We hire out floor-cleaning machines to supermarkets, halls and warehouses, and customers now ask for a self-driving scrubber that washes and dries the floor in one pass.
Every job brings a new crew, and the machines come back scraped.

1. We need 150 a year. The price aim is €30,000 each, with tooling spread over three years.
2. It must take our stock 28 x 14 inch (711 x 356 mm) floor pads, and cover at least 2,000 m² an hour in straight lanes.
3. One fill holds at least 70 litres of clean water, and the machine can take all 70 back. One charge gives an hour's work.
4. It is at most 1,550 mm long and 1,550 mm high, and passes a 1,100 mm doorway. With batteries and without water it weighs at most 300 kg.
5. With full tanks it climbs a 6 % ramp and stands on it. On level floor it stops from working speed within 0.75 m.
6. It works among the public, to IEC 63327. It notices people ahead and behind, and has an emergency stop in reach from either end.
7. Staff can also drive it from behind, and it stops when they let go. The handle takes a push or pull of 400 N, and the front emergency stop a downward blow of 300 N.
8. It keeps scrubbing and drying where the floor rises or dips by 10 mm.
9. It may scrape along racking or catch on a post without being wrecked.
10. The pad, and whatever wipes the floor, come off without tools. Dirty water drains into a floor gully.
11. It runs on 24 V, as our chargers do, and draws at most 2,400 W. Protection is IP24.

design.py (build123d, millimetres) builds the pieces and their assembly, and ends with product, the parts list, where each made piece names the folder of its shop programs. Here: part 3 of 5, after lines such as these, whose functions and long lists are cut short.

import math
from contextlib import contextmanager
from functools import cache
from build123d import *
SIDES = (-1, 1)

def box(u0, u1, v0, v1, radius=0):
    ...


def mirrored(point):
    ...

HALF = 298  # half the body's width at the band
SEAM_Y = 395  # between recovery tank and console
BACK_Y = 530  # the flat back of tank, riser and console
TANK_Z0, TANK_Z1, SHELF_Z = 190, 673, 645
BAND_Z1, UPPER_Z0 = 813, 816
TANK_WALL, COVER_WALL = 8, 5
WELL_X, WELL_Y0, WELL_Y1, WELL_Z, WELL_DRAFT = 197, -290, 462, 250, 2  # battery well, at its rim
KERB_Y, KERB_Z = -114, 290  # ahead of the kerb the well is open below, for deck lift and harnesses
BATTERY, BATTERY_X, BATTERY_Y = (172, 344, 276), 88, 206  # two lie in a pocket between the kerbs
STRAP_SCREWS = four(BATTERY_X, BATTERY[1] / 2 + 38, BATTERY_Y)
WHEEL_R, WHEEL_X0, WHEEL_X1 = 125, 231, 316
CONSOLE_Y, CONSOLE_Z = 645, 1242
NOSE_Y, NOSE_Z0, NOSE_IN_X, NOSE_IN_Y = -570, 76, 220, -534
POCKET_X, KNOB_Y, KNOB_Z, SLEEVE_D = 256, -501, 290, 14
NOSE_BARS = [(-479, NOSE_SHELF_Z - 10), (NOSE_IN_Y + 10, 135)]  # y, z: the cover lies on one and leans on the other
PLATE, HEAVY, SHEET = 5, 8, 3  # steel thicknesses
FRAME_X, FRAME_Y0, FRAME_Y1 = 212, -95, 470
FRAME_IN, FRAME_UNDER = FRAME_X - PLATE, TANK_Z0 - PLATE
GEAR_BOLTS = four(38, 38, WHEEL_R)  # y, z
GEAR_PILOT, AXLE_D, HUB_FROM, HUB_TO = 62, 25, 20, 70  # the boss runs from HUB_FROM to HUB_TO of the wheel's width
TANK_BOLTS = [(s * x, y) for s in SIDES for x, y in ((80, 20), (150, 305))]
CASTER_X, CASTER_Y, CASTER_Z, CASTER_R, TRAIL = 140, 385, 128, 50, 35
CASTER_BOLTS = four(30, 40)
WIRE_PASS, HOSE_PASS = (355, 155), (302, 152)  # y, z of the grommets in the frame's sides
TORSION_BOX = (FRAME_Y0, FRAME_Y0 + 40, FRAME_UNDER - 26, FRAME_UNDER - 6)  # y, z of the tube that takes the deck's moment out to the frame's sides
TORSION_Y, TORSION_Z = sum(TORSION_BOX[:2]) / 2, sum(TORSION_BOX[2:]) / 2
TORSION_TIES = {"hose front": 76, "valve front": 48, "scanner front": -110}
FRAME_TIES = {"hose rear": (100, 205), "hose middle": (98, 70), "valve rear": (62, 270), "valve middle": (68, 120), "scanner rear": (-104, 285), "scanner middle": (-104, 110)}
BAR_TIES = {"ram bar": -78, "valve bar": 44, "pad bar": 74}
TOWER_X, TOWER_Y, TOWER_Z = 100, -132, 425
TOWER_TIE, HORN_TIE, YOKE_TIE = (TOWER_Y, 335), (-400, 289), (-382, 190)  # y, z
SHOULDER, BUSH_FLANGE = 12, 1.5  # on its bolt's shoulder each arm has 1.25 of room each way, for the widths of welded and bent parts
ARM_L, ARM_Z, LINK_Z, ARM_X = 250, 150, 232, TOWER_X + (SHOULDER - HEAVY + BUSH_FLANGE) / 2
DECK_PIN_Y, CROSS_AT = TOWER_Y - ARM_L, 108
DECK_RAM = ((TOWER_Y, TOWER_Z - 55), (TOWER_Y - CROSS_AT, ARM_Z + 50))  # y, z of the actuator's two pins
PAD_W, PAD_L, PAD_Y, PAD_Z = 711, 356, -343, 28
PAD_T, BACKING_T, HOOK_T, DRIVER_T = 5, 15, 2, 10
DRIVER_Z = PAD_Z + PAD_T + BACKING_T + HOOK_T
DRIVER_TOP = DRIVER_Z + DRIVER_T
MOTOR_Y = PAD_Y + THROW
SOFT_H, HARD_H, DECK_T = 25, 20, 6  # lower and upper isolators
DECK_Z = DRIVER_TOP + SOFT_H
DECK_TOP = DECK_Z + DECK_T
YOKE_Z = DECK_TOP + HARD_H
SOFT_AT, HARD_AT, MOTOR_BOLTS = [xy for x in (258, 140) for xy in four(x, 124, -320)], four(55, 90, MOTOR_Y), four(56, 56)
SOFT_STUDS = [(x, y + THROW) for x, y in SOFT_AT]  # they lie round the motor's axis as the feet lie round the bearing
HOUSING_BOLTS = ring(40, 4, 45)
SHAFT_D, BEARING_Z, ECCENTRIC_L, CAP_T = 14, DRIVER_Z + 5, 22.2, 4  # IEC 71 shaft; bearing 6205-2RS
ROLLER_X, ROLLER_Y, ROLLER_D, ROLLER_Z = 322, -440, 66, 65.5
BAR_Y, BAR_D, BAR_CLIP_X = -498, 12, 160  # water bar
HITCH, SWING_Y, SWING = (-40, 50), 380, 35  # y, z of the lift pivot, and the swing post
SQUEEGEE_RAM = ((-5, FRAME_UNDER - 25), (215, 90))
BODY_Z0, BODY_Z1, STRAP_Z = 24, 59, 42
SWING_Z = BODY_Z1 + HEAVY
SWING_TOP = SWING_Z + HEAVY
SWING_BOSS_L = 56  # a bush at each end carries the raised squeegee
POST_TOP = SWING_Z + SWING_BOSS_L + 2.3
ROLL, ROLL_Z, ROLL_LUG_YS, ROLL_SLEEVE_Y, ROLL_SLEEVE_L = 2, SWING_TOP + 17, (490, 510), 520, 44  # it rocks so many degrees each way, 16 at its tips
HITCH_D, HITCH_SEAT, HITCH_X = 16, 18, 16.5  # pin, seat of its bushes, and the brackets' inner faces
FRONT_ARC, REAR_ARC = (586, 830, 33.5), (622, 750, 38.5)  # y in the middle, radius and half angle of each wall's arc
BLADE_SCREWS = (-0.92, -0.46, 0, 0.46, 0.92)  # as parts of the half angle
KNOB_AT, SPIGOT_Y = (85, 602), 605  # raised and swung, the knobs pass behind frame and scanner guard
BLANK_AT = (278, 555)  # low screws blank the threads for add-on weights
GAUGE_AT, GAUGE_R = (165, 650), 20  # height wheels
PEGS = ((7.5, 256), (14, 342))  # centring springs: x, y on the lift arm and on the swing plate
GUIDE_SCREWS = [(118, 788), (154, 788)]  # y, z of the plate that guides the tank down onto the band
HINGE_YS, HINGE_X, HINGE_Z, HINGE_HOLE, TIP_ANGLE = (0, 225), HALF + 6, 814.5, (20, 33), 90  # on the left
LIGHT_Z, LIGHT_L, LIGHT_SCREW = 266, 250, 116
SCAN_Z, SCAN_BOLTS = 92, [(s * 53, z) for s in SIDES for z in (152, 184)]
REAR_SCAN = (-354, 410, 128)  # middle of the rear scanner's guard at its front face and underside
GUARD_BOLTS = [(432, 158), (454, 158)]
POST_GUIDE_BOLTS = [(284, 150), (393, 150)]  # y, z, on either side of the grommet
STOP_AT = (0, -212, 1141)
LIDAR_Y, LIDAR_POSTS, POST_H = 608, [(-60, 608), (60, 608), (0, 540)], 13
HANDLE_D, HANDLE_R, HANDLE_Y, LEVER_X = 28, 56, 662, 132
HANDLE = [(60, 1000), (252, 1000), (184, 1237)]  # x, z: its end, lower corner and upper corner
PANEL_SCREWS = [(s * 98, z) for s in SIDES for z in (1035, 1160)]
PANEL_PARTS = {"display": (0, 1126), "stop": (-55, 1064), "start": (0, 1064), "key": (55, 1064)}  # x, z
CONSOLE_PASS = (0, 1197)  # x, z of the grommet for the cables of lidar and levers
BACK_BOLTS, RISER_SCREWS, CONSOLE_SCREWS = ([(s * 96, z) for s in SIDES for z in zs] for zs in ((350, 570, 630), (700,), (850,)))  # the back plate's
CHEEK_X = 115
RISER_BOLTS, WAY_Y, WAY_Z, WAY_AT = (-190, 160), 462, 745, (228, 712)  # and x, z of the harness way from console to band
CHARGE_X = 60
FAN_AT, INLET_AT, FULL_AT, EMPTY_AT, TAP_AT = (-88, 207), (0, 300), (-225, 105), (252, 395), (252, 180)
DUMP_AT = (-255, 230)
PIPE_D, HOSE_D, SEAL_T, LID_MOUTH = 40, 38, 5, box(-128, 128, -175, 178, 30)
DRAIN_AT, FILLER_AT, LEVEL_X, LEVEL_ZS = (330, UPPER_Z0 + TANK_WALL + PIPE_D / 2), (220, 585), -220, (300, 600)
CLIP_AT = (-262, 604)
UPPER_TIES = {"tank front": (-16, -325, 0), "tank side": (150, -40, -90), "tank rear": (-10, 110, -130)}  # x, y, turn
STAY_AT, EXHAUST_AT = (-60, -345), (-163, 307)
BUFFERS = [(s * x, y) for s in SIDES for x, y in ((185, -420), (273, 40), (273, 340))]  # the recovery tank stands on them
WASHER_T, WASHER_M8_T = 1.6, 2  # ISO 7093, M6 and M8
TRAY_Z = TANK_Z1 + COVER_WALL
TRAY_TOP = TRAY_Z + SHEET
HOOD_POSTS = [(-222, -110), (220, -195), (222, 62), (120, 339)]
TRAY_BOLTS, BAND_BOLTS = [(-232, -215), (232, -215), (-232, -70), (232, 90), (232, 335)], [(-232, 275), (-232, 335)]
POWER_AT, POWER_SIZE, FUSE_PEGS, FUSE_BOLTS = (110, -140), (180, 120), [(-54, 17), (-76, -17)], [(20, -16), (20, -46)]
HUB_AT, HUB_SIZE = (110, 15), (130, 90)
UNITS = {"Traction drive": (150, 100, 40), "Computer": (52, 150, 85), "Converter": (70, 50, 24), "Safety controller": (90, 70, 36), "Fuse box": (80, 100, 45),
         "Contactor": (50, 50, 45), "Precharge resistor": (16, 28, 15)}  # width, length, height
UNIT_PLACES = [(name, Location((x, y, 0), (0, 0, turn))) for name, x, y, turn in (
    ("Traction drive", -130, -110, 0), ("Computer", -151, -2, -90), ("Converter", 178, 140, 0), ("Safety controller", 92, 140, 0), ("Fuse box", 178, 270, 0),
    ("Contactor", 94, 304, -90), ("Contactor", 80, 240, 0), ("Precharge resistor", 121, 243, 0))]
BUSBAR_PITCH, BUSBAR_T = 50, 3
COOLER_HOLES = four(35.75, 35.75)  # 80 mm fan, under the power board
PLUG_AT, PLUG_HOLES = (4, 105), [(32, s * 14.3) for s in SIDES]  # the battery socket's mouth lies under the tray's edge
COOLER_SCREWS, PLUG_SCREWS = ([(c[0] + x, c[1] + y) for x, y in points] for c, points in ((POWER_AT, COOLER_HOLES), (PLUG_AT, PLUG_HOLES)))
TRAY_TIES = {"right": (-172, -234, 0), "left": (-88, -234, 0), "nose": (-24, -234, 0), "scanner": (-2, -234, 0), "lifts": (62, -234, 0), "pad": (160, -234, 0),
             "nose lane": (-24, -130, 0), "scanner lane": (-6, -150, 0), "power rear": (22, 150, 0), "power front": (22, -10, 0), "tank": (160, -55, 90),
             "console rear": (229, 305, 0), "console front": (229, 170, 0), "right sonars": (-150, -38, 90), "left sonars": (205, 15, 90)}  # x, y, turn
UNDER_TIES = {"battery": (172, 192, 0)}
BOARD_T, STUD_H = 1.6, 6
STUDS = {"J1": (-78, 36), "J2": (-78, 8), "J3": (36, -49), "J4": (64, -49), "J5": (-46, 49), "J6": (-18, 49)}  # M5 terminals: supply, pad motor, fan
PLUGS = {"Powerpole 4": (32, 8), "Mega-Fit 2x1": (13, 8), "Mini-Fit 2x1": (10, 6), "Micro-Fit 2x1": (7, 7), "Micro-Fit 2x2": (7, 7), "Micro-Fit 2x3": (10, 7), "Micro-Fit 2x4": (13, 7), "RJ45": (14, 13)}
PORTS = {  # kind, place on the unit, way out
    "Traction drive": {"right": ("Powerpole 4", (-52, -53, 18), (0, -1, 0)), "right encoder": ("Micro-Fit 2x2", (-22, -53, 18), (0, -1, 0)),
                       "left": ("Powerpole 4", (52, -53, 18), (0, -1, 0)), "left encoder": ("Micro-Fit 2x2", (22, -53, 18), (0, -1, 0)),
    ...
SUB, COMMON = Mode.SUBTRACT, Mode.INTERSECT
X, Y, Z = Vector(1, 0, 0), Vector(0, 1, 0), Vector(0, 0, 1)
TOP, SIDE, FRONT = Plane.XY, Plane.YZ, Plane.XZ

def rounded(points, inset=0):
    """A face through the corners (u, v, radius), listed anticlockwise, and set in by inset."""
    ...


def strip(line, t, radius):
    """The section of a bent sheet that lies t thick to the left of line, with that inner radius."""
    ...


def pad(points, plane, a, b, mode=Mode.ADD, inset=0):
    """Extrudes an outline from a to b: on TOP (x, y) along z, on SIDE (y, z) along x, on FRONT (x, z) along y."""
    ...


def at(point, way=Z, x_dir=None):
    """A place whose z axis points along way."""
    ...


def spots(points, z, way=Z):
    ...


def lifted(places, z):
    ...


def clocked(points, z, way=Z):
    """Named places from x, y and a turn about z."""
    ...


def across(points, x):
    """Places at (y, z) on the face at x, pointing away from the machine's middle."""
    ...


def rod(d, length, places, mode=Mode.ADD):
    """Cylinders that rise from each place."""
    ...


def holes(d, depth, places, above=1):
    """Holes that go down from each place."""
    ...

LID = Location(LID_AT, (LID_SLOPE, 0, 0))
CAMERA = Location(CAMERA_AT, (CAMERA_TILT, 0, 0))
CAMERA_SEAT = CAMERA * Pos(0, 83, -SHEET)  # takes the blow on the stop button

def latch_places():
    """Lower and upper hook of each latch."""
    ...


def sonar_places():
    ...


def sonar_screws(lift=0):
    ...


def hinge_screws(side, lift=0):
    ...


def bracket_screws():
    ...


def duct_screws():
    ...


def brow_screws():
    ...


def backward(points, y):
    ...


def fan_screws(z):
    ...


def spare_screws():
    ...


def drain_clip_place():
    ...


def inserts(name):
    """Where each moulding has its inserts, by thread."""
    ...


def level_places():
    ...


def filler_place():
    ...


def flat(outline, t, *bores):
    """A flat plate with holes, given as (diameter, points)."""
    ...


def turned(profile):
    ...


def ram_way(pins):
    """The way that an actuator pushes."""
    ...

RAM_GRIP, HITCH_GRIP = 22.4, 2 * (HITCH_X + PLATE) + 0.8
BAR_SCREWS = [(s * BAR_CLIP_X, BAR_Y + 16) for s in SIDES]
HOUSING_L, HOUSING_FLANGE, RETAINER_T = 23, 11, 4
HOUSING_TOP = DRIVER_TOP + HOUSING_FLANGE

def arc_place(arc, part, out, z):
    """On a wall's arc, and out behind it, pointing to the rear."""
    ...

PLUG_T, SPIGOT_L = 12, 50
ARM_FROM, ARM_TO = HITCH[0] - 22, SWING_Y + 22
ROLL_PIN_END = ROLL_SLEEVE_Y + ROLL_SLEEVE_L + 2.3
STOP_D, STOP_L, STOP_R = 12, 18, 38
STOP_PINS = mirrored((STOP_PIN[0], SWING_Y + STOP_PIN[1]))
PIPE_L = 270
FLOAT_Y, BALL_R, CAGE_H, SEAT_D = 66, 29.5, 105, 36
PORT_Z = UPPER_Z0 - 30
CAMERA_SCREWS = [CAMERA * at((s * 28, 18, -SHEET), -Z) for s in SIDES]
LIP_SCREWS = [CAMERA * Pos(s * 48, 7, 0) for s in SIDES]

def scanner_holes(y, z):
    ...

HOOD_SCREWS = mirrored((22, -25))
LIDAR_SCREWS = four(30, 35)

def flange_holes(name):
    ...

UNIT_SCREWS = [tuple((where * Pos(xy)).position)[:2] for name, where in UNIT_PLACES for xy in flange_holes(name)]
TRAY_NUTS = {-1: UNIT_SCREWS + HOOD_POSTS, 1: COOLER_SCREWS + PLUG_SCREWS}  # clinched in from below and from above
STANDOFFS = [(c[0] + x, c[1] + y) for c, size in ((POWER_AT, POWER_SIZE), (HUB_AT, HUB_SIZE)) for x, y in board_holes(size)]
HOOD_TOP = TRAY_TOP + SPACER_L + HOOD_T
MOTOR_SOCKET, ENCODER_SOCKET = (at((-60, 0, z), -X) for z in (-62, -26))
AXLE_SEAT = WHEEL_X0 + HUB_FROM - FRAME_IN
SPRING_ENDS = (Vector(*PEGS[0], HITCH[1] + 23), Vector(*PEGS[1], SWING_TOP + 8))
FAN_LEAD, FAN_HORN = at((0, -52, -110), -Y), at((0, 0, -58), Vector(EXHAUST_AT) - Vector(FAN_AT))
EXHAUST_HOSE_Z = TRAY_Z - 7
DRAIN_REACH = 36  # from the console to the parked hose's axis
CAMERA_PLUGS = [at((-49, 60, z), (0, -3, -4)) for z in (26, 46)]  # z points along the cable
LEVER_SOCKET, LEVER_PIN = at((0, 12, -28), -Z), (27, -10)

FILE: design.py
def make_thumb_lever():  # rocks: pressed above its pin it drives ahead, below it back
    with BuildPart() as p:
        pad([(22, -17, 3), (38, -17), (42, -38, 2), (47, -38, 2), (43, -10, 30), (47, 14, 2), (42, 14, 2), (38, -3), (22, -3, 3)], SIDE, -16, 16)
        pad(box(20, 38, -20, 0), SIDE, -9.3, 9.3, SUB)
        rod(6, 20, [at((-10, *LEVER_PIN), X)])
    return p.part


def make_charge_socket():
    return turned([(0, -28), (12, -28), (12, 0), (18, 0), (18, 10, 2), (10, 10), (10, -10), (0, -10)])


STUD_L, LUG_T = 16, 3


def make_unit(name):
    """A boxed unit on its flanged base, with its studs and sockets."""
    width, length, height = UNITS[name]
    with BuildPart() as p:
        pad(box(-width / 2, width / 2, -length / 2 - 12, length / 2 + 12, 4), TOP, 0, 3)
        pad(box(-width / 2, width / 2, -length / 2, length / 2, 4), TOP, 3, height)
        holes(4.5, 3, spots(flange_holes(name), 3))
        if name == "Computer":  # cooling fins
            with Locations((0, 0, height)):
                with GridLocations(1, 9, 1, 15):
                    Box(width, 5, 16, mode=SUB)
        for kind, point, way in PORTS[name].values():
            if kind.startswith("ring"):
                rod(int(kind[-1]), STUD_L, [at(point)])
            else:
                a, b = PLUGS[kind]
                extrude(at(point, way) * rounded(box(-a / 2 - 1.5, a / 2 + 1.5, -b / 2 - 1.5, b / 2 + 1.5)), -4)
                extrude(at(point, way) * rounded(box(-a / 2, a / 2, -b / 2, b / 2)), -3, mode=SUB)
    return p.part


COOLER_LEAD = at((-25, -40, -12), -Y)


def make_cooling_fan():  # z = 0 lies under the tray; the rotor is drawn as part of the frame
    with BuildPart() as p:
        pad(box(-40, 40, -40, 40, 4), TOP, -25, 0)
        holes(76, 25, [Location()])
        rod(34, 22, [Pos(0, 0, -24)])
        with Locations((0, 0, -13)):
            with PolarLocations(27, 7):
                Box(23, 20, 1.2, rotation=(55, 0, 0))
        holes(4.5, 25, spots(COOLER_HOLES, 0))
    return p.part


def make_fan_filter():  # drawn without its mat
    with BuildPart() as p:
        add(flat(box(-40, 40, -40, 40, 4), 3, (4.5, COOLER_HOLES)))
        with GridLocations(8, 1, 8, 1):
            Box(6, 62, 8, mode=SUB)
    return p.part


def make_battery_socket():  # SB175; its mouth looks toward -x, z = 0 lies under the tray
    with BuildPart() as p:
        pad(box(-27.5, 27.5, -25.5, 0, 3), SIDE, 0, 79)
        for s in SIDES:
            pad(box(s * 13 - 11.5, s * 13 + 11.5, -22, -3.5), SIDE, 0, 22, SUB)
        holes(4.5, 26, spots(PLUG_HOLES, 0))
    return p.part


POSTS, POST_Z = {"+": (-45, -144), "-": (45, -144)}, BATTERY[2] + 8


def make_battery():
    w, l, h = BATTERY
    with BuildPart() as p:
        pad(box(-w / 2 + 2, w / 2 - 2, -l / 2 + 2, l / 2 - 2, 10), TOP, 0, h - 25)
        fillet(p.edges().group_by(Axis.Z)[0], 6)
        pad(box(-w / 2, w / 2, -l / 2, l / 2, 10), TOP, h - 25, h)
        fillet(p.edges().group_by(Axis.Z)[-1], 4)
        for s in SIDES:  # folded handles
            pad(box(s * 50 - 24, s * 50 + 24, -60, 60, 12), TOP, h, h + 7)
            pad(box(s * 50 - 16, s * 50 + 16, -52, 52, 6), TOP, h - 8, h + 7, SUB)
        rod(20, POST_Z - h, spots(POSTS.values(), h))
        rod(8, STUD_L, spots(POSTS.values(), POST_Z))
    return p.part


def make_battery_strap():  # same origin as the battery
    foot, top, end, eye = KERB_Z - WELL_Z, BATTERY[2], BATTERY[1] / 2, STRAP_SCREWS[1][1] - BATTERY_Y
    half = [(end, top), (eye - 14, foot), (eye + 11, foot)]
    with BuildPart() as p:
        pad(strip([(-y, z) for y, z in half[::-1]] + half, 1.5, 4), SIDE, -12.5, 12.5)
        pad(box(-16, 16, -110, -70, 3), TOP, top + 0.5, top + 12)  # cam buckle
        holes(6.6, 1.5, spots([(0, s * eye) for s in SIDES], foot + 1.5))
    return p.part


FUSE_STUD = (0, 36, 16)


def make_terminal_fuse():  # a bar on the battery's post, with the cube fuse on its stud
    with BuildPart() as p:
        pad(box(-10, 10, -10, FUSE_STUD[1] + 11, 3), TOP, 0, 3)
        pad(box(-11, 11, FUSE_STUD[1] - 11, FUSE_STUD[1] + 11, 2), TOP, 3, FUSE_STUD[2])
        rod(8, STUD_L, [Pos(FUSE_STUD)])
        holes(8.5, 3, spots([(0, 0)], 3))
    return p.part


# ---------------------------------------------------------------- places, joins and order of assembly
# On wheels, deck, squeegee and frame, each screw without a lock nut goes in with thread locker.
PLACES, BODIES, JOINS, STEPS, TIES = {}, {"frame": []}, [], [[]], {}


def step(names, way, travel):
    STEPS[-1].append({"put": names, "from": [round(v, 5) for v in Vector(way).normalized()], "travel": travel})


def place(piece, where=Location(), body="frame"):
    PLACES.setdefault(piece, []).append(where)
    name = f"{piece}-{len(PLACES[piece])}"
    BODIES.setdefault(body, []).append(name)
    return name


def put(piece, places=(Location(),), body="frame", way=None, travel=60, join=None):
    """Places copies of a piece, each coming in from way, or else along its own z axis."""
    steps = {}
    for where in places:
        steps.setdefault(tuple(round(v, 5) + 0 for v in way or where.z_axis.direction), []).append(place(piece, where, body))
    for direction, names in steps.items():
        step(names, direction, travel)
        JOINS.extend([name, *join] for name in names if join)


@contextmanager
def aside(name, way, travel):
    """What is put together beside the machine, and then comes in as one."""
    STEPS.append([])
    yield
    inner = STEPS.pop()
    STEPS[-1].append({"group": name, "steps": inner})
    step(["@" + name], way, travel)


def tie_mounts(places, host, body="frame", travel=60):
    first = len(PLACES.get("Tie mount", [])) + 1
    put("Tie mount", places.values(), body, travel=travel, join=(host, "press"))  # the barbs are drawn as they lie in the hole
    TIES.update({name: (f"Tie mount-{k}", where * Pos(0, 0, 5)) for k, (name, where) in enumerate(places.items(), first)})


def upright(x, y=0, z=0, flip=False):
    """Stands a plate that is drawn in y, z, from x toward +x."""
    return at((x, y, z), X, -Y if flip else Y)


def facing_rear(y):
    """Stands a plate that is drawn in x, z, from y toward the front."""
    return at((0, y, 0), -Y)


def build_frame():
    weld = ("Frame-1", "weld")  # MAG fillets
    put("Frame")
    put("Caster bridge", [Pos(0, CASTER_Y, CASTER_Z)], way=-Z, travel=100, join=weld)
    put("Torsion tube", [Pos(0, TORSION_Y, TORSION_Z)], way=-Y, join=weld)
    put("Lift tower", [upright(-TOWER_X), upright(TOWER_X - PLATE)], way=-Y, travel=220, join=weld)
    put("Tower bar", [Pos(0, TOWER_Y, TOWER_Z - 15)])
    JOINS.extend(["Tower bar-1", f"Lift tower-{k}", "weld"] for k in (1, 2))
    put("Anchor lug", [upright(-HEAVY / 2, TOWER_Y, TOWER_Z - 30, True)], way=-Y, join=("Tower bar-1", "weld"))
    put("Anchor lug", [upright(-HEAVY / 2, SQUEEGEE_RAM[0][0], FRAME_UNDER, True)], way=-Z, travel=140, join=weld)
    put("Hitch bracket", [upright(x, *HITCH) for x in (-HITCH_X - PLATE, HITCH_X)], way=-Z, travel=140, join=weld)
    JOINS.extend([f"{piece}-{k}", "Torsion tube-1", "weld"] for piece in ("Lift tower", "Hitch bracket") for k in (1, 2))
    for k, s in enumerate(SIDES, 1):
        put("Nose horn", [upright(s * (FRAME_X + HEAVY / 2) - HEAVY / 2)], way=s * X, join=weld)
        put("Weld nut M8", [at((s * FRAME_X, KNOB_Y, KNOB_Z), -s * X)], join=(f"Nose horn-{k}", "weld"))
    put("Nose bar", [Pos(0, y, z) for y, z in NOSE_BARS], way=Y)
    JOINS.extend([f"Nose bar-{n}", f"Nose horn-{k}", "weld"] for n in (1, 2) for k in (1, 2))
    tie_mounts(clocked(FRAME_TIES, FRAME_UNDER, -Z), "Frame-1", travel=150)
    tie_mounts({name: at((x, TORSION_Y, TORSION_BOX[2]), -Z) for name, x in TORSION_TIES.items()}, "Torsion tube-1", travel=150)
    tie_mounts({name: at((x, TOWER_Y - 15, TOWER_Z - 15), -Y) for name, x in BAR_TIES.items()}, "Tower bar-1")
    tie_mounts({"horn": at((-FRAME_X, *HORN_TIE), X, Z)}, "Nose horn-1")
    for k, (s, side) in enumerate(zip(SIDES, ("right", "left")), 1):
        tie_mounts({f"{side} tower": at((s * TOWER_X, *TOWER_TIE), s * X, Y)}, f"Lift tower-{k}", travel=130)
    put("Grommet", across([WIRE_PASS], -FRAME_X) + across([WIRE_PASS, HOSE_PASS], FRAME_X), join=("Frame-1", "snap"))


def gear_flange(side):
    return at((side * FRAME_IN, 0, WHEEL_R), side * X, Y)

def build_running_gear():
    for k, (s, side) in enumerate(zip(SIDES, ("right", "left")), 1):
        flange, wheel = gear_flange(s), f"{side} wheel"
        STEPS[-1].append({"put": [place("Gearmotor", flange), place("Gearmotor shaft", flange, wheel)], "path": [[-s * 94, 0, 0], [0, 0, -160]]})
        put("Bolt M8x16", across(GEAR_BOLTS, s * FRAME_X))
        put("Axle key", [flange * Pos(8.5, 0, AXLE_SEAT + 4)], wheel, way=Y, travel=30)
    for k, (s, side) in enumerate(zip(SIDES, ("right", "left")), 1):
        hub, wheel = at((s * WHEEL_X0, 0, WHEEL_R), s * X, Y), f"{side} wheel"
        with aside(wheel, s * X, 100):
            put("Wheel hub", [hub], wheel)
            STEPS[-1].append({"put": [place("Tread", hub, wheel)], "in_place": "poured"})
        JOINS.append([f"Tread-{k}", f"Wheel hub-{k}", "overmould"])
        put("Hub cap", lifted([hub], HUB_TO), wheel)
        put("Sunk screw M10x25", lifted([hub], HUB_TO + 9), wheel)
        top = Pos(s * CASTER_X, CASTER_Y, CASTER_Z)
        step([place("Caster plate", top), place("Caster fork", top, f"{side} caster"), place("Caster wheel", at((s * CASTER_X, CASTER_Y + TRAIL, CASTER_R), X), f"{side} caster wheel")], -Z, 140)
        put("Bolt M8x12", [top * p for p in spots(CASTER_BOLTS, -4, -Z)], travel=140)


def ram_pin(point, body, side, way):
    point = Vector(0, *point)
    put("Ram pin", [at(point - side * X * 11, side * X)], body, way=-side * X, travel=40)
    put("E-clip", [at(point + side * X * (RAM_GRIP - 11), side * X, -Vector(way))], body, way=Vector(way), travel=30)


def slide_block(name, pins):
    put("Slide block", [at((-HEAVY / 2, *pins[1]), X, ram_way(pins))], f"{name} block", travel=20)


def ram(name, pins, side, way):
    """Hangs an actuator on its lug on the frame."""
    a, b = (Vector(0, *p) for p in pins)
    step([place("Actuator", at(a, b - a, side * X), f"{name} actuator"), place("Actuator rod", at(b, b - a), f"{name} rod")], way, 120)
    ram_pin(pins[0], f"{name} actuator", side, way)


def build_deck():
    deck, rotor, pads, motor = "deck", "eccentric", "pad", at((0, MOTOR_Y, DECK_TOP))
    keyed, middle = at((0, MOTOR_Y, 0), Z, -Y), Pos(0, PAD_Y, 0)
    with aside("lift arms", -Z, 200):
        put("Cross tube", [at((-ARM_X, TOWER_Y - CROSS_AT, ARM_Z), X)], "lift arms")
        put("Deck lug", [upright(-HEAVY / 2, TOWER_Y - CROSS_AT, ARM_Z)], "lift arms", travel=120, join=("Cross tube-1", "weld"))
        for s in SIDES:
            put("Lift arm", [upright(s * (ARM_X + HEAVY / 2) - HEAVY / 2, TOWER_Y, ARM_Z)], "lift arms", way=s * X, join=("Cross tube-1", "weld"))
        for k, s in enumerate(SIDES, 1):
            put("Pivot bush", across([(TOWER_Y, ARM_Z), (DECK_PIN_Y, ARM_Z)], s * (ARM_X - BUSH_FLANGE)), "lift arms", way=-s * X, travel=20, join=(f"Lift arm-{k}", "press"))
    for k, (s, link) in enumerate(zip(SIDES, ("right link", "left link")), 3):
        with aside(link, -Y, 450):
            put("Lift arm", [upright(s * (ARM_X + HEAVY / 2) - HEAVY / 2, TOWER_Y, LINK_Z)], link)
            put("Pivot bush", across([(TOWER_Y, LINK_Z), (DECK_PIN_Y, LINK_Z)], s * (ARM_X - BUSH_FLANGE)), link, way=-s * X, travel=20, join=(f"Lift arm-{k}", "press"))

    def pivots(y, body):
        for s in SIDES:
            put("Shoulder bolt", across([(y, ARM_Z), (y, LINK_Z)], s * (TOWER_X + SHOULDER)), body, travel=40)
            put("Thin nut M8", [at((s * (TOWER_X - PLATE), y, z), -s * X) for z in (ARM_Z, LINK_Z)], body, travel=15)

    pivots(TOWER_Y, "frame")
    slide_block("deck", DECK_RAM)
    ram("deck", DECK_RAM, -1, (0, -5, 3))
    ram_pin(DECK_RAM[1], "deck rod", -1, (0, -5, 3))
    with aside("deck", -Z, 320):
        put("Deck plate", [Pos(0, 0, DECK_Z)], deck)
        put("Right guard", body=deck, join=("Deck plate-1", "weld"))
        put("Left guard", body=deck, join=("Deck plate-1", "weld"))
        step([place("Pad motor", motor, deck), place("Pad motor shaft", keyed * Pos(0, 0, DECK_TOP), rotor)], Z, 60)
        put("Bolt M6x16", [motor * p for p in spots(MOTOR_BOLTS, 10)], deck, travel=220)
        for where in spots(HARD_AT, DECK_TOP):
            step([place("Upper isolator", where, deck), place("Mount stud", where * Rot(180, 0, 0), deck), place("Mount stud", where * Pos(0, 0, HARD_H), deck)], Z, 220)
        put("Lock nut M8", spots(HARD_AT, DECK_Z, -Z), deck)
        put("Deck yoke", body=deck, travel=200)
        put("Lock nut M8", spots(HARD_AT, YOKE_Z + PLATE), deck, travel=200)
        tie_mounts({"yoke": at((TOWER_X - PLATE, *YOKE_TIE), -X, Z)}, "Deck yoke-1", deck, 12)
        rollers = mirrored((ROLLER_X, ROLLER_Y))
        for xy, side in zip(rollers, ("right", "left")):
            with aside(f"{side} roller", -Z, 70):
                put("Roller axle", spots([xy], DECK_TOP - 26), deck)
                put("Corner roller", spots([xy], ROLLER_Z + 25.1, -Z), f"{side} roller", way=Z)
        put("Washer M8", spots(rollers, DECK_TOP + PLATE), deck)
        put("Screw M8x16", spots(rollers, DECK_TOP + PLATE + 2), deck)
        bar = Vector(0, BAR_Y, DECK_Z - BAR_D / 2 - 2.5)
        with aside("water bar", -Z, 80):
            put("Water tee", [Pos(bar)], deck)
            for k, s in enumerate(SIDES, 1):
                put("Water tube", [at(bar + s * X * 5, s * X, (0, -0.5, -1))], deck, join=("Water tee-1", "press"))  # gripped by the tee's toothed collet and O-ring
                put("Bar clip", [at((*BAR_SCREWS[k - 1], DECK_Z), -Z, Y)], deck, way=s * X, travel=130, join=(f"Water tube-{k}", "clamp"))
                put("Water plug", [at(bar + s * X * 273, s * X)], deck, join=(f"Water tube-{k}", "press"))
        put("Screw M6x8", spots(BAR_SCREWS, DECK_Z - 2, -Z), deck)
        put("Motor key", [keyed * Pos(4, 0, DECK_TOP - 33.5)], rotor, way=-Y, travel=12)
        put("Counterweight", lifted([keyed], DECK_TOP - 14), rotor, way=-Z)
        put("Eccentric", [at((0, PAD_Y, DECK_TOP - 14), -Z, -Y)], rotor)
        for foot, head in zip(spots(SOFT_AT, DRIVER_TOP), spots(SOFT_STUDS, DECK_Z)):
            step([place("Lower isolator", foot, deck), place("Isolator foot", foot, pads), place("Isolator stud", head, deck)], -Z, 60)
        put("Lock nut M8", spots(SOFT_STUDS, DECK_TOP), deck)
        with aside("pad plate", -Z, 80):
            put("Pad plate", lifted([middle], DRIVER_Z), pads)
            put("Hook sheet", lifted([middle], DRIVER_Z - HOOK_T), pads, way=-Z, join=("Pad plate-1", "glue"))
            put("Bearing housing", [at((0, PAD_Y, HOUSING_TOP), -Z)], pads, way=Z)
            step([place("Bearing outer ring", middle * Pos(0, 0, BEARING_Z), pads), place("Bearing inner ring", middle * Pos(0, 0, BEARING_Z), rotor)], Z, 40)
            put("Bearing retainer", lifted([middle], HOUSING_TOP), pads)
            put("Shaft seal", [at((0, PAD_Y, HOUSING_TOP))], pads, join=("Bearing retainer-1", "press"))
            put("Sunk screw M6x25", [middle * p for p in spots(HOUSING_BOLTS, HOUSING_TOP + RETAINER_T)], pads)
        JOINS.append(["Bearing outer ring-1", "Bearing housing-1", "press"])
        put("Sunk screw M8x20", spots(SOFT_AT, DRIVER_Z, -Z), pads)  # each foot in turn is pushed over its hole
        cap = at((0, MOTOR_Y, DECK_TOP - 14 - ECCENTRIC_L), -Z)
        put("Shaft cap", [cap], rotor)
        put("Sunk screw M6x20", lifted([cap], CAP_T), rotor)
        put("End seal", lifted([middle], HOUSING_TOP - HOUSING_L), pads, way=-Z, join=("Bearing housing-1", "press"))
        # Hooks catch in the pads' loops, so that both pull off by hand.
        put("Backing pad", lifted([middle], PAD_Z + PAD_T), pads, way=-Z, join=("Hook sheet-1", "linked"))
        put("Hook tape", lifted([middle], PAD_Z + PAD_T - 0.5), pads, way=-Z, join=("Backing pad-1", "linked"))
        put("Scrub pad", lifted([middle], PAD_Z), pads, way=-Z, join=("Hook tape-1", "linked"))
    pivots(DECK_PIN_Y, deck)


def build_squeegee_arm():
    arm, swing, carrier = "squeegee arm", "swing plate", "squeegee"
    weld = ("Squeegee arm-1", "weld")  # filler 309L at the stainless post, pin and pegs
    ram("squeegee", SQUEEGEE_RAM, 1, -Z)
    with aside(arm, -Z, 150):
        put("Squeegee arm", [at((0, (ARM_FROM + ARM_TO) / 2, HITCH[1]), Z, Y)], arm)
        put("Squeegee lug", [upright(-HEAVY / 2, SQUEEGEE_RAM[1][0], HITCH[1] + 15)], arm, way=Z, join=weld)
        slide_block("squeegee", SQUEEGEE_RAM)
        put("Swing post", [Pos(0, SWING_Y, HITCH[1] - 15)], arm, join=weld)
        put("Spring peg", spots(mirrored(PEGS[0]), HITCH[1] + 26, -Z), arm, way=Z, join=weld)
        for s in SIDES:
            put("Hitch bush", [at((s * 16, *HITCH), -s * X)], arm, way=s * X, join=("Squeegee arm-1", "press"))
        with aside("swing plate", Z, 80):
            put("Swing plate", [Pos(0, 0, SWING_Z)], swing)
            put("Swing boss", [Pos(0, SWING_Y, SWING_Z)], swing, join=("Swing plate-1", "weld"))
            put("Spring peg", spots(mirrored(PEGS[1]), SWING_TOP + 11, -Z), swing, way=Z, join=("Swing plate-1", "weld"))
            put("Stop pin", spots(STOP_PINS, SWING_TOP - STOP_L), swing, join=("Swing plate-1", "weld"))
            put("Roll lug", [at((0, y + HEAVY, SWING_TOP), -Y) for y in ROLL_LUG_YS], swing, way=Z, join=("Swing plate-1", "weld"))
            put("Roll pin", [at((0, ROLL_LUG_YS[0], ROLL_Z), Y)], swing)
            JOINS.extend(["Roll pin-1", f"Roll lug-{k}", "weld"] for k in (1, 2))
            for s in SIDES:  # greased
                put("Swing bush", [at((0, SWING_Y, SWING_Z + SWING_BOSS_L / 2 + s * (SWING_BOSS_L / 2 + 2)), -s * Z)], swing, way=s * Z, join=("Swing boss-1", "press"))
        put("Washer M10", [Pos(0, SWING_Y, POST_TOP)], arm)
        put("Screw M10x16", [Pos(0, SWING_Y, POST_TOP + 2.5)], arm)
        with aside("carrier", Y, 70):
            put("Squeegee carrier", [Pos(0, 0, SWING_Z)], carrier)
            put("Roll sleeve", [at((0, ROLL_SLEEVE_Y, ROLL_Z), Y)], carrier, way=Z, join=("Squeegee carrier-1", "weld"))
            for s in SIDES:
                put("Swing bush", [at((0, ROLL_SLEEVE_Y + ROLL_SLEEVE_L / 2 + s * (ROLL_SLEEVE_L / 2 + 2), ROLL_Z), -s * Y)], carrier, way=s * Y, travel=30, join=("Roll sleeve-1", "press"))
        put("Washer M10", [at((0, ROLL_PIN_END, ROLL_Z), Y)], swing)
        put("Screw M10x16", [at((0, ROLL_PIN_END + 2.5, ROLL_Z), Y)], swing)
        for a, b in spring_ends():
            put("Centring spring", [at(a, b - a)], arm, way=Z)
    put("Hitch pin", [at((-HITCH_X - PLATE, *HITCH), X)], way=-X, travel=55)
    put("Hitch clip", [at((HITCH_GRIP - HITCH_X - PLATE, *HITCH), X, Z)], way=-Z)
    ram_pin(SQUEEGEE_RAM[1], "squeegee rod", 1, Y)


def spring_ends():
    return [[Vector(s * p.X, p.Y, p.Z) for p in SPRING_ENDS] for s in SIDES]


def build_squeegee():
    body, weld = "squeegee", ("Squeegee top-1", "weld")
    with aside(body, Y, 260):
        put("Squeegee top", [Pos(0, 0, BODY_Z1)], body)
        put("Front wall", body=body, way=-Z, join=weld)  # both walls: stitches of 30 every 120 from the middle out, sealed between
        put("Rear wall", body=body, way=-Z, join=weld)
        put("Hose spigot", [Pos(0, SPIGOT_Y, SWING_Z)], body, join=weld)
        put("Hose cuff", [Pos(0, SPIGOT_Y, SWING_Z + SPIGOT_L)], body, join=("Hose spigot-1", "press"))
        put("Screw M8x16", spots(mirrored(BLANK_AT), SWING_Z), body)
        tips = [arc_place(FRONT_ARC, s * 0.975, 9, 0).z_axis for s in SIDES]
        put("End plug", [at(tip.position, tip.direction.cross(Z), tip.direction) * Pos(0, 0, -PLUG_T / 2) for tip in tips], body, way=-Z, join=("Squeegee top-1", "glue"))
        for name, way in (("Front", -Y), ("Rear", Y)):
            put(f"{name} blade", body=body, way=way, travel=220)
            put(f"{name} strap", body=body, way=way, travel=220)
        put("Screw M5x10", [arc_place(FRONT_ARC, k, -5, STRAP_Z) * Rot(180, 0, 0) for k in BLADE_SCREWS] + [arc_place(REAR_ARC, k, 8, STRAP_Z) for k in BLADE_SCREWS], body)
        # In work the wheels are set 4 higher, so that the blades' lips trail; here the blades stand straight
        for xy, side in zip(mirrored(GAUGE_AT), ("right", "left")):
            with aside(f"{side} gauge wheel", -Z, 90):
                step([place("Gauge fork", Pos(*xy, GAUGE_R), body), place("Gauge wheel", at((*xy, GAUGE_R), X), f"{side} gauge wheel")], Z, 60)
                put("Thin nut M8", spots([xy], BODY_Z1 - 4), body)
            put("Thin nut M8", spots([xy], SWING_Z), body)
    put("Squeegee knob", spots(mirrored(KNOB_AT), SWING_TOP), body, travel=30)


def moulded(name, piece, body="frame"):
    """A rotomoulding, with its inserts pressed hot into their blind bosses."""
    put(piece, body=body)
    for thread, places in inserts(name).items():
        put(f"Insert M{thread}", places, body, travel=20, join=(piece + "-1", "press"))


def in_boss(piece, boss, where, host, body="frame", travel=60):
    """Screwed from below into a boss that is spin welded into a tank's floor."""
    put(boss, [where], body, way=-Z, join=(host, "weld"))
    put(piece, [where], body, way=-Z, travel=travel)


BATTERIES = [Pos(s * BATTERY_X, BATTERY_Y, WELL_Z) for s in SIDES]  # in series; the right one has the plus end


def build_solution_tank():
    tank = "Solution tank-1"
    with aside("solution tank", Z, 300):
        moulded("tank", "Solution tank")
        neck = filler_place() * Rot(0, 0, 180)
        put("Weld elbow", [neck], join=(tank, "weld"))  # spin welded
        put("Filler cap", [at((neck * Pos(0, 70, 30)).position)], join=("Weld elbow-1", "press"))
        put("Tank bush", level_places(), join=(tank, "press"))
        put("Level hose", way=Y)
        JOINS.extend(["Level hose-1", f"Tank bush-{k}", "press"] for k in (1, 2))
        for piece, boss, xy in (("Empty switch", "Switch boss", EMPTY_AT), ("Valve set", "Tap boss", TAP_AT), ("Dump plug", "Dump boss", DUMP_AT)):
            in_boss(piece, boss, Pos(*xy, TANK_Z0), tank)
        put("Cord clip", spots([CLIP_AT], SHELF_Z))
        put("Screw M6x12", spots([CLIP_AT], SHELF_Z + 2))
        put("Black screw M6x8", spare_screws())
    washered(spots(TANK_BOLTS, FRAME_UNDER, -Z), 200, 20, thread=8)
    # To change them: tip the tank, pull the battery plug, lay the two hose ports aside and open the straps; the right one lifts out, and the left slides over to its place.
    put("Battery", BATTERIES, travel=450)
    put("Battery strap", BATTERIES, travel=450)
    JOINS.extend(join for k in (1, 2) for join in ([f"Battery-{k}", tank, "rests"], [f"Battery strap-{k}", f"Battery-{k}", "tie"]))
    put("Screw M6x12", spots(STRAP_SCREWS, KERB_Z + 1.5), travel=400)
    plus = BATTERIES[0] * Pos(*POSTS["+"], POST_Z)
    put("Terminal fuse", [plus], travel=200)
    put("Lock nut M8", lifted([where * Pos(*xy, POST_Z) for where in BATTERIES for xy in POSTS.values()] + [plus * Pos(FUSE_STUD)], LUG_T), travel=200)
    put("Exhaust hose", travel=260)
    put("Hose clamp", spots([EXHAUST_AT], EXHAUST_HOSE_Z - 14), join=("Exhaust hose-1", "clamp"))


def build_band():
    tray = "Electronics tray-1"
    with aside("band", Z, 200):
        moulded("band", "Sensor band")
        put("Buffer", spots(BUFFERS, BAND_Z1), join=("Sensor band-1", "snap"))
        for k, where in enumerate(sonar_places(), 1):
            with aside(f"sonar {k}", where.z_axis.direction, 50):
                put("Sonar holder", [where])
                put("Sonar", [where], way=-where.z_axis.direction, join=(f"Sonar holder-{k}", "glue"))  # bedded in silicone
        put("Tapping screw", sonar_screws(3.5))
    with aside("tray", Z, 200):
        put("Electronics tray", [Pos(0, 0, TRAY_Z)])
        put("Standoff", spots(STANDOFFS, TRAY_Z), way=-Z, join=(tray, "press"))
        put("Clinch nut", spots(TRAY_NUTS[-1], TRAY_Z, -Z) + spots(TRAY_NUTS[1], TRAY_TOP), join=(tray, "press"))
        tie_mounts(clocked(TRAY_TIES, TRAY_TOP) | clocked(UNDER_TIES, TRAY_Z, -Z), tray)
        put("Cooling fan", spots([POWER_AT], TRAY_Z), way=-Z)  # blows 50 m3/h from the well under the hood, past the vacuum motor and out at the band's gap
        put("Fan filter", spots([POWER_AT], TRAY_Z - 28), way=-Z)
        put("Screw M4x35", spots(COOLER_SCREWS, TRAY_Z - 28, -Z))
        put("Battery socket", spots([PLUG_AT], TRAY_Z), way=-Z)
        put("Screw M4x35", spots(PLUG_SCREWS, TRAY_Z - 25.5, -Z))
        put("Power board", spots([POWER_AT], TRAY_Z + 10))
        put("Sensor board", spots([HUB_AT], TRAY_Z + 10))
        put("Screw M3x8", spots(STANDOFFS, TRAY_Z + 10 + BOARD_T))
        for name, where in UNIT_PLACES:
            put(name, lifted([where], TRAY_TOP), travel=100)
        put("Screw M4x10", spots(UNIT_SCREWS, TRAY_TOP + 3), travel=100)
        for ends in ((port("Fuse box", "+"), port("Contactor", "in", 1)), (port("Contactor", "out", 1), port("Contactor", "in", 2))):
            a, b = (Vector(*stud["at"]) for stud in ends)
            put("Busbar", [at(a, Z, (b - a).cross(Z))])
            put("Lock nut M8", lifted([at(a), at(b)], BUSBAR_T))
        put("Hood spacer", spots(HOOD_POSTS, TRAY_TOP), travel=100)
    for unit, k, lugs, names in (("Fuse box", 1, 1, ("battery +", "battery -", "board -", "drive -")), ("Contactor", 2, 2, ("out",)), ("Traction drive", 1, 1, ("+", "-"))):
        for stud in (port(unit, name, k) for name in names):
            put(stud["by"].replace("ring", "Lock nut"), lifted([at(stud["at"])], lugs * LUG_T))
    with aside("exhaust port", Z, 200):
        put("Exhaust plate", [Pos(0, 0, TRAY_Z)])
        put("Hose spigot", spots([EXHAUST_AT], TRAY_TOP + 12, -Z), join=("Exhaust plate-1", "weld"))
        put("Port bellows", spots([EXHAUST_AT], TRAY_TOP), join=("Hose spigot-2", "press"))
    JOINS.append(["Exhaust hose-1", "Hose spigot-2", "press"])
    washered(spots(TRAY_BOLTS + BAND_BOLTS, TRAY_TOP), 160, 20)
    put("Screw M6x16", spots([STAY_AT], TRAY_Z + 1.5), travel=160)


def washered(places, travel, length=16, thread=6):
    """Screws whose heads would bear on polyethylene, on a long slot or on a wide hole."""
    put(f"Washer M{thread}", places, travel=travel)
    put(f"Screw M{thread}x{length}", lifted(places, WASHER_T if thread == 6 else WASHER_M8_T), travel=travel)


def build_console():
    top = CONSOLE_Z + SHEET + POST_H
    with aside("console", Z, 200):
        moulded("console", "Console")
        with aside("riser", -Z, 60):
            moulded("riser", "Console riser")
        washered(spots([(x, WAY_Y) for x in RISER_BOLTS], BAND_Z1 - COVER_WALL, -Z), 170)
        put("Grommet", backward([CONSOLE_PASS], CONSOLE_Y), join=("Console-1", "snap"))
        put("Drain clip", [drain_clip_place()])
        put("Screw M6x12", lifted([drain_clip_place()], 2))
        put("Lidar bracket")
        put("Screw M6x12", lifted(brow_screws(), SHEET))
        put("Lidar post", spots(LIDAR_POSTS, CONSOLE_Z + SHEET))
        with aside("lidar", Z, 60):
            put("Lidar plate", [Pos(0, LIDAR_Y, top)])
            step([place(f"Lidar {part}", Pos(0, LIDAR_Y, top + SHEET)) for part in ("foot", "housing", "window", "cap")], Z, 40)
            put("Screw M5x10", spots([(x, LIDAR_Y + y) for x, y in LIDAR_SCREWS], top, -Z))
        put("Screw M6x30", spots(LIDAR_POSTS, top + SHEET), travel=150)
    wall = SEAM_Y + 2 - COVER_WALL
    washered([at((x, wall, WAY_Z), -Y) for x in RISER_BOLTS], 30)
    with aside("suction port", -Y, 60):
        put("Port bracket")
        put("Hose spigot", spots([INLET_AT], PORT_Z + 12, -Z), join=("Port bracket-1", "weld"))
        put("Hose cuff", spots([INLET_AT], PORT_Z + 12 - SPIGOT_L, -Z), join=("Hose spigot-3", "press"))
        put("Port bellows", spots([INLET_AT], PORT_Z), join=("Hose spigot-3", "press"))
    STEPS[-1].append({"put": [place("Screw M6x16", at((s * 25, wall - SHEET, WAY_Z), -Y)) for s in SIDES], "path": [[0, -30, 0], [90, 0, 0], [0, 0, 200]]})
    put("Drain cap", [drain_clip_place() * at((0, 22, DRAIN_REACH), Y)], join=("Drain clip-1", "clamp"))


def build_controls():
    back, panel = BACK_Y + SHEET, CONSOLE_Y + SHEET
    with aside("handle", Y, 200):
        put("Back plate", [facing_rear(back)])
        put("Handle cheek", [upright(x) for x in (-CHEEK_X - PLATE, CHEEK_X)], way=Y, join=("Back plate-1", "weld"))  # stitches of 30 every 90
        put("Handlebar", [facing_rear(HANDLE_Y)], way=Z)
        JOINS.extend(["Handlebar-1", f"Handle cheek-{k}", "weld"] for k in (1, 2))
        put("Handle plug", [at((s * HANDLE[0][0], HANDLE_Y, HANDLE[0][1]), -s * X) for s in SIDES], travel=20, join=("Handlebar-1", "press"))
        put("Charge socket", backward([(CHARGE_X, WAY_Z)], back), join=("Back plate-1", "clamp"))
        for k, (s, side) in enumerate(zip(SIDES, ("right", "left")), 1):  # each lever drives the wheel of its side, for as long as it is held
            where = Pos(s * LEVER_X, HANDLE_Y, HANDLE[2][1])
            step([place("Lever housing", where), place("Thumb lever", where, f"{side} lever")], Y, 60)
            put("Lever cap", [where], way=-Y, join=("Handlebar-1", "clamp"))
            JOINS.append([f"Lever housing-{k}", "Handlebar-1", "clamp"])
    washered(backward(BACK_BOLTS, back), 180, thread=8)
    washered(backward(RISER_SCREWS + CONSOLE_SCREWS, back), 180)
    with aside("panel", Y, 80):  # its leads are plugged through the console's mouth before it is screwed on
        put("Control panel", [facing_rear(panel)])
        for piece, key, hold in (("Display", "display", "snap"), ("Start button", "start", "clamp"), ("Key switch", "key", "clamp")):
            put(piece, backward([PANEL_PARTS[key]], panel), join=("Control panel-1", hold))
        where = backward([PANEL_PARTS["stop"]], panel)[0]
        step([place("Stop switch", where), place("Stop button", where)], Y, 60)
        JOINS.append(["Stop switch-1", "Control panel-1", "clamp"])
    put("Screw M6x12", backward(PANEL_SCREWS, panel))


def scanner(where):
    step([place("Scanner body", where), place("Scanner cover", where), place("Scanner head", where * Pos(0, -42, 0))], -where.y_axis.direction, 120)


def build_nose():
    guard = Pos(REAR_SCAN)
    put("Post guide", way=-Z, travel=100)
    put("Screw M8x20", across(POST_GUIDE_BOLTS, -FRAME_X - PLATE), travel=30)
    put("Lock nut M8", [at((-FRAME_IN, y, z), X) for y, z in POST_GUIDE_BOLTS], travel=30)
    with aside("rear scanner", -X, 250):
        put("Scanner guard", [guard])
        put("Guard gusset", lifted([guard], 12), way=Y, join=("Scanner guard-1", "weld"))
        scanner(guard * Pos(0, SHEET, 0) * Rot(0, 0, 180))
        put("Screw M5x12", [guard * p * Rot(180, 0, 0) for p in scanner_holes(0, 0)])
    put("Screw M8x20", across(GUARD_BOLTS, -FRAME_X - SHEET), travel=30)
    put("Lock nut M8", [at((-FRAME_IN, y, z), X) for y, z in GUARD_BOLTS], travel=30)
    mount, light = Pos(0, NOSE_Y, SCAN_Z), at((0, NOSE_Y, LIGHT_Z), -Y)
    with aside("nose", -Y, 260):
        moulded("nose", "Nose cover")
        put("Knob sleeve", [at((s * NOSE_IN_X, KNOB_Y, KNOB_Z), s * X) for s in SIDES])
        step([place("Light bar base", light), place("Light bar lens", light)], -Y, 40)
        put("Screw M6x20", [light * p for p in spots(mirrored((LIGHT_SCREW, 0)), 10)])
        with aside("front scanner", -Y, 60):
            put("Scanner bracket", [mount])
            scanner(mount * Pos(0, -SHEET, 0))
            put("Sunk screw M5x12", [mount * p for p in scanner_holes(0, 0)])
        put("Screw M6x12", [at((x, NOSE_Y - SHEET, z), -Y) for x, z in SCAN_BOLTS], travel=120)
        put("Scanner hood", [mount], way=-Y, travel=120)
        put("Black screw M5x12", [mount * p for p in spots(HOOD_SCREWS, 103)], travel=40)
    put("Nose knob", across([(KNOB_Y, KNOB_Z)], -POCKET_X) + across([(KNOB_Y, KNOB_Z)], POCKET_X), travel=110)


def latch_frames():
    """For each latch: its two hooks, the strap's place between their tongues, and its length."""
    out = []
    for low, high in latch_places():
        hooks = [low, high * Rot(0, 0, 180)]
        a, b = ((h * Pos(0, 15.7, 10.5)).position for h in hooks)
        normal = low.z_axis.direction + high.z_axis.direction
        x_dir = (b - a).cross(normal)
        out.append((hooks, at(a, x_dir.cross(b - a), x_dir), (b - a).length))
    return out


def build_recovery_tank():
    body, tank = "recovery tank", "Recovery tank-1"
    put("Electronics hood", travel=200)
    put("Sealing washer", spots(HOOD_POSTS, HOOD_TOP))
    put("Screw M4x10", spots(HOOD_POSTS, HOOD_TOP + 1.5))
    with aside(body, Z, 650):
        moulded("upper", "Recovery tank", body)
        put("Standpipe", spots([FAN_AT, INLET_AT], UPPER_Z0), body, way=-Z, travel=300, join=(tank, "weld"))  # spin welded
        put("Weld elbow", [at((HALF, *DRAIN_AT), X, -Z)], body, join=(tank, "weld"))
        put("Hose cuff", [PLACES["Weld elbow"][1] * at((0, 70, 30), Y)], body, join=("Weld elbow-2", "press"))
        in_boss("Full switch", "Switch boss", Pos(*FULL_AT, UPPER_Z0), tank, body, 230)
        head = Pos(*FAN_AT, UPPER_Z0 + PIPE_L)
        with aside("float", Z, 260):
            put("Float head", [head], body)
            put("Float ball", [head * Pos(0, FLOAT_Y, BALL_R - CAGE_H)], "float", way=-Z)
            put("Float cage", [head * Pos(0, FLOAT_Y, 0)], body, way=-Z, travel=120, join=("Float head-1", "glue"))
            put("Pipe bush", [head * Pos(0, 0, -20)], body, way=-Z, join=("Float head-1", "press"))
        JOINS.append(["Pipe bush-1", "Standpipe-1", "press"])
        put("Debris basket", [LID * Pos(0, -45, 0)], body, travel=200, join=(tank, "rests"))
        put("Inlet elbow", [Pos(*INLET_AT, UPPER_Z0 + PIPE_L)], body, travel=140, join=("Standpipe-2", "press"))
        with aside("fan", -Z, 60):
            put("Fan", spots([FAN_AT], UPPER_Z0), body)
            put("Port gasket", spots([FAN_AT], UPPER_Z0 - 3.5), body, join=("Fan-1", "glue"))
            put("Exhaust elbow", spots([FAN_AT], UPPER_Z0), body, way=FAN_HORN.z_axis.direction, join=("Fan-1", "glue"))
        put("Screw M6x20", fan_screws(UPPER_Z0 - 9), body, travel=180)
        mounts = clocked(UPPER_TIES, UPPER_Z0, -Z)
        put("Screw mount", mounts.values(), body)
        put("Screw M6x12", lifted(mounts.values(), 3), body)
        TIES.update({name: (f"Screw mount-{k}", where * Pos(15.5, 0, 6)) for k, (name, where) in enumerate(mounts.items(), 1)})
        put("Screw M6x12", spots([STAY_AT], UPPER_Z0 - 1.5, -Z), body, travel=20)
        with aside("camera", Z, 150):
            put("Camera bracket", body=body)
            step([place("Camera body", CAMERA, body), place("Camera front", CAMERA, body)] + [place("Camera plug", CAMERA * p, body) for p in CAMERA_PLUGS], -CAMERA.y_axis.direction, 100)  # the plugs screw on
            put("Screw M5x12", CAMERA_SCREWS, body)
            put("Black screw M4x6", LIP_SCREWS, body)
            step([place("Stop switch", Pos(STOP_AT), body), place("Stop button", Pos(STOP_AT), body)], Z, 60)
            JOINS.append(["Stop switch-2", "Camera bracket-1", "clamp"])
        put("Black screw M6x12", lifted(bracket_screws() + [CAMERA_SEAT], SHEET), body, travel=100)
        put("Push stud", duct_screws(), body)
    for y in HINGE_YS:
        step([place("Hinge lower leaf", Pos(HINGE_X, y, HINGE_Z)), place("Hinge upper leaf", Pos(HINGE_X, y, HINGE_Z), body)], X, 70)
    put("Screw M6x12", hinge_screws(-1, 3))
    put("Screw M6x12", hinge_screws(1, 3), body)
    STEPS[-1].append({"put": [place("Stay", Pos(*STAY_AT, TRAY_Z), body)], "in_place": "threaded"})  # its two screws go in through the eyelets while the tank is open
    put("Cable duct", body=body, way=duct_screws()[0].z_axis.direction, travel=200)
    JOINS.append(["Cable duct-1", "Push stud-1", "press"])  # the barbs bite 0.3 into the nylon, and are drawn flush
    JOINS.append(["Cable duct-1", "Push stud-2", "snap"])
    put("Washer M6", across(GUIDE_SCREWS, -HALF))  # the guide's clearance
    put("Tank guide", [upright(-HALF - WASHER_T - SHEET)], way=-X)
    put("Black screw M6x12", across(GUIDE_SCREWS, -HALF - WASHER_T - SHEET))
    with aside("lid", LID.z_axis.direction, 160):
        put("Lid gasket", [LID], "lid")
        put("Lid", [LID * Pos(0, 0, SEAL_T - 1.3)], "lid", join=("Lid gasket-1", "glue"))
    for (hooks, strap, _), name in zip(latch_frames(), ("Front", "Rear")):
        for hook, holder in zip(hooks, ("frame", body)):
            put("Latch hook", [hook], holder)
            put("Black screw M6x12", lifted([hook], SHEET), holder)
        put(f"{name} latch", [strap], f"{name.lower()} latch")


def build():
    build_frame()
    build_running_gear()
    build_deck()
    build_squeegee_arm()
    build_squeegee()
    build_solution_tank()
    build_band()
    build_console()
    build_controls()
    build_nose()
    build_recovery_tank()


# ---------------------------------------------------------------- hoses and harnesses; but for the camera's leads
def end(copy, by, where, **more):
    return {"on": copy, "by": by, "at": list(where.position), "out": list(where.z_axis.direction), "row": list(Z if by.startswith("ring") else where.x_axis.direction), **more}


def lead(copy, where, by="lead", **more):
    """An end whose place is given on the piece."""
    piece, k = copy.rsplit("-", 1)
    return end(copy, by, PLACES[piece][int(k) - 1] * where, **more)


def behind(copy, depth, by="lead", **more):
    return lead(copy, at((0, 0, -depth), -Z), by, **more)


def cuff(k, spigot):
    return {**lead(f"Hose cuff-{k}", Pos(0, 0, 14), "fitting"), "on": spigot, "drawn": f"Hose cuff-{k}"}


def port(unit, name, copy=1):
    kind, point, way = PORTS[unit][name]
    return lead(f"{unit}-{copy}", at(point, way), kind, keyed="label")


def power(ref, **more):
    return {"board": "Power board-1", "ref": ref, "keyed": "label", **more}


def lug(ref, out):
    """A tubular lug on one of the power board's 85 A terminals."""
    return power(ref, by="ring M5", mm2=35, out=out, at=list((PLACES["Power board"][0] * Pos(*STUDS[ref], BOARD_T + STUD_H)).position))


def hub(ref):
    return {"board": "Sensor board-1", "ref": ref, "keyed": "label"}


def wires(a, b, size, amps, *cores):
    """Wires from pin to like pin, each given as its net and colour; None leaves a pin out."""
    return [[core.split()[0], f"{a}.{k}", f"{b}.{k}", f"{size} {core.split()[1]}", amps] for k, core in enumerate(cores, 1) if core]


def cable(a, b, kind, amps, *cores):
    return {"kind": kind, "from": a, "to": b, "cores": [[core.split()[0], str(k), str(k), core.split()[1], amps] for k, core in enumerate(cores, 1) if core]}


def harness(name, after, ends, ties, runs, wires=(), cables=(), **holds):
    """ties names the tie mounts that it takes, each with the bundle's diameter there."""
    for tie, d in ties.items():
        copy, where = TIES[tie]
        holds[tie] = {"tie": copy, "at": list((where * Pos(0, 0, d / 2 + 0.2)).position), "along": list(where.y_axis.direction)}
    return {"name": name, "after": after, "ends": ends, "holds": holds, "runs": runs, "wires": list(wires), "cables": list(cables)}


def braid(*via):
    return {"via": list(via), "cover": "braid"}


BUS = ("+24L brown", "GND blue", "CANH white", "CANL black")


def scanner_cable(a, b, side):
    return cable(a, b, "6x0.25 cable", 0.25, "+24L brown", "GND blue", f"{side}_OSSD1 white", f"{side}_OSSD2 black", f"{side}_FIELD_A grey", f"{side}_FIELD_B pink")

def stop_cable(a, b, side):
    return cable(a, b, "4x0.25 cable", 0.02, "TEST1 brown", f"{side}_STOP1 white", "TEST2 blue", f"{side}_STOP2 black")


def lever_cable(plug, side):
    return cable(plug, side, "5x0.14 cable", 0.01, "+5V brown", "GND blue", f"{side.upper()}_SPEED white", "+24L grey", f"{side.upper()}_HELD black")


def post(k, pole, out):
    return lead(f"Battery-{k}", at((*POSTS[pole], POST_Z), out), "ring M8")


def sleeved(*via):
    return {"via": list(via), "cover": "sleeve"}


def supply_harnesses():
    switched = port("Contactor", "out", 2)
    return [
        harness("Battery link", "Terminal fuse-1", {"a": post(1, "-", -Y), "b": post(2, "+", -Y)}, {}, [["a", 195, [-38, 8, 538], [0, -18, 538], [38, 8, 538], "b"]], [["+12V_CELL", "a.1", "b.1", "50 mm2 black", 100]]),
        harness("Battery", "Terminal fuse-1", {"+": lead("Terminal fuse-1", at(FUSE_STUD, (1, 1, 0)), "ring M8"), "-": post(2, "-", (-1, 1, 0)), "plug": lead("Battery socket-1", at((0, 0, -12.75), -X), "SB175", after="@tray")}, {},
                [sleeved("+", 190, [-100, 135, 560], [-85, 125, 610], "plug"), sleeved("-", 340, [70, 112, 545], [-40, 95, 565], [-88, 92, 615], "plug")],
                [["BAT+", "+.1", "plug.1", "50 mm2 red", 100], ["GND", "-.1", "plug.2", "50 mm2 black", 100]]),
        harness("Main feed", "@tray", {"socket": lead("Battery socket-1", at((79, 0, -12.75), X), pitch=24), "+": port("Fuse box", "battery +"), "-": port("Fuse box", "battery -")}, {"battery": 22},
                [braid("socket", 148, [140, 118, 660], "battery"), sleeved("battery", 310, [172, 330, 655], [180, 368, 690], [182, 335, 730], "+"), sleeved("battery", 290, [186, 330, 655], [198, 368, 695], [206, 345, 728], "-")],
                [["BAT+", "socket.1", "+.1", "50 mm2 red", 100], ["GND", "socket.2", "-.1", "50 mm2 black", 100]]),
        harness("Power", "@tray", {"c1": {**switched, "out": [-3, -2, 0]}, "c2": {**switched, "out": [-1, 0, 0]}, "f1": port("Fuse box", "board -"), "f2": port("Fuse box", "drive -"),
                                   "b+": lug("J1", [0, 1, 0]), "b-": lug("J2", [-1, 1, 0]), "d+": port("Traction drive", "+"), "d-": port("Traction drive", "-")},
                {"power rear": 22, "power front": 22},
                [["c1", 102, [36, 190, 710], "power rear"], ["c2", 125, [22, 208, 715], "power rear"], ["f1", 220, [150, 196, 742], [70, 192, 742], [30, 180, 715], "power rear"],
                 ["f2", 170, [120, 203, 722], [55, 194, 700], "power rear"], ["power rear", 163, "power front"], ["power front", 81, "b+"], ["power front", 118, [10, -90, 700], "b-"],
                 ["power front", 170, [-10, -62, 712], [-60, -72, 727], "d+"], ["power front", 165, [0, -75, 712], [-45, -100, 727], "d-"]],
                [["+24V", "c1.1", "b+.1", "35 mm2 red", 65], ["GND", "f1.1", "b-.1", "35 mm2 black", 65], ["+24V", "c2.1", "d+.1", "25 mm2 red", 30], ["GND", "f2.1", "d-.1", "25 mm2 black", 30]]),
        harness("Charge", "@handle", {"a": behind("Charge socket-1", 28), "b": port("Fuse box", "charge"), "safety": port("Safety controller", "charger")}, {},
                [braid("a", 285, [110, 460, 735], [205, 435, 705], [214, 385, 696], "fork"), ["fork", 140, [226, 300, 745], [210, 266, 768], "b"], ["fork", 270, [230, 280, 740], [190, 200, 760], [130, 166, 750], "safety"]],
                wires("a", "b", "2.5 mm2", 15, "CHARGE red", "GND black") + [["TEST1", "a.3", "safety.1", "0.5 mm2 brown", 0.02], ["UNPLUGGED", "a.4", "safety.2", "0.5 mm2 white", 0.02]],
                fork={"at": [222, 345, 712], "along": [0.1, -1, 0.5]}),
    ]


def coil_wires(name):
    return wires("a", "b", "0.5 mm2", 0.2, f"{name}_COIL+ orange", f"{name}_COIL- black") + wires("a", "b", "0.5 mm2", 0.02, None, None, "TEST1 brown", f"{name}_OPEN white")


def tray_harnesses():
    def jumper(name, a, b, run, loose=(), sheathed=()):
        return harness(name, "@tray", {"a": a, "b": b}, {}, [run], loose, sheathed)

    return [
        jumper("Logic feed", port("Fuse box", "logic"), port("Converter", "in"), ["a", 125, [200, 190, 762], "b"], wires("a", "b", "1 mm2", 4.6, "LOGIC red", "GND black")),
        jumper("Logic supply", port("Converter", "out"), hub("J1"), ["a", 125, [166, 90, 745], "b"], wires("a", "b", "0.75 mm2", 4.2, "+24L red", "GND black", "KEY_A orange", "KEY_B orange")),
        jumper("Computer bus", port("Computer", "bus"), hub("J2"), ["a", 175, [0, 14, 735], [45, 40, 745], "b"], sheathed=[cable("a", "b", "4x0.34 twisted-pair cable", 1.5, *BUS)]),
        jumper("Drive bus", port("Traction drive", "bus"), hub("J3"), ["a", 245, [-45, -130, 765], [45, -35, 752], "b"], sheathed=[cable("a", "b", "4x0.34 twisted-pair cable", 0.1, *BUS)]),
        jumper("Board bus", power("J11"), hub("J4"), ["a", 125, [137, -55, 745], "b"], sheathed=[cable("a", "b", "4x0.34 twisted-pair cable", 0.1, None, *BUS[1:])]),
        jumper("Safety bus", port("Safety controller", "bus"), hub("J5"), {"via": ["a", 145, [82, 95, 760], "b"], "cover": "twisted"},
               wires("a", "b", "0.34 mm2", 0.9, *BUS, "AUTO grey", "RESET pink", "RIGHT_HELD violet", "LEFT_HELD green")),
        jumper("First contactor", port("Safety controller", "first coil"), port("Contactor", "coil", 1), sleeved("a", 205, [96, 200, 765], [98, 290, 768], "b"), coil_wires("K1")),
        jumper("Second contactor", port("Safety controller", "second coil"), port("Contactor", "coil", 2), ["a", 120, [62, 200, 765], "b"], coil_wires("K2")),
        jumper("Precharge", lead("Precharge resistor-1", Pos(0, 0, UNITS["Precharge resistor"][2])), port("Contactor", "poles", 2), ["a", 85, [112, 241, 752], "b"], wires("a", "b", "0.75 mm2", 2.4, "MIDDLE orange", "+24V red")),
        jumper("Torque off", port("Safety controller", "torque off"), port("Traction drive", "torque off"), ["a", 345, [80, 80, 765], [20, -20, 765], [-50, -110, 760], "b"],
               sheathed=[cable("a", "b", "4x0.25 cable", 0.05, "STO1 brown", "STO1_RETURN white", "STO2 blue", "STO2_RETURN black")]),
    ]


def drive_harness(k, side, ends, ties, runs, cables=()):
    ends = {"drive": port("Traction drive", side), "count": port("Traction drive", f"{side} encoder"),
            "motor": lead(f"Gearmotor-{k}", MOTOR_SOCKET, "M23 4", amps=30), "encoder": lead(f"Gearmotor-{k}", ENCODER_SOCKET, "M12 4"), **ends}
    net = side.upper()
    return harness(f"{side.title()} side", "@tray", ends, {f"{side} tower": 13, side: 12, **ties}, runs,
                   wires("drive", "motor", "4 mm2", 15, f"{net}_M+ red", f"{net}_M- black") + wires("drive", "motor", "1.5 mm2", 0.5, None, None, f"{net}_BRAKE+ white", f"{net}_BRAKE- brown"),
                   [cable("count", "encoder", "4x0.14 screened cable", 0.05, f"{net}_5V brown", "GND blue", f"{net}_A white", f"{net}_B black"), *cables])
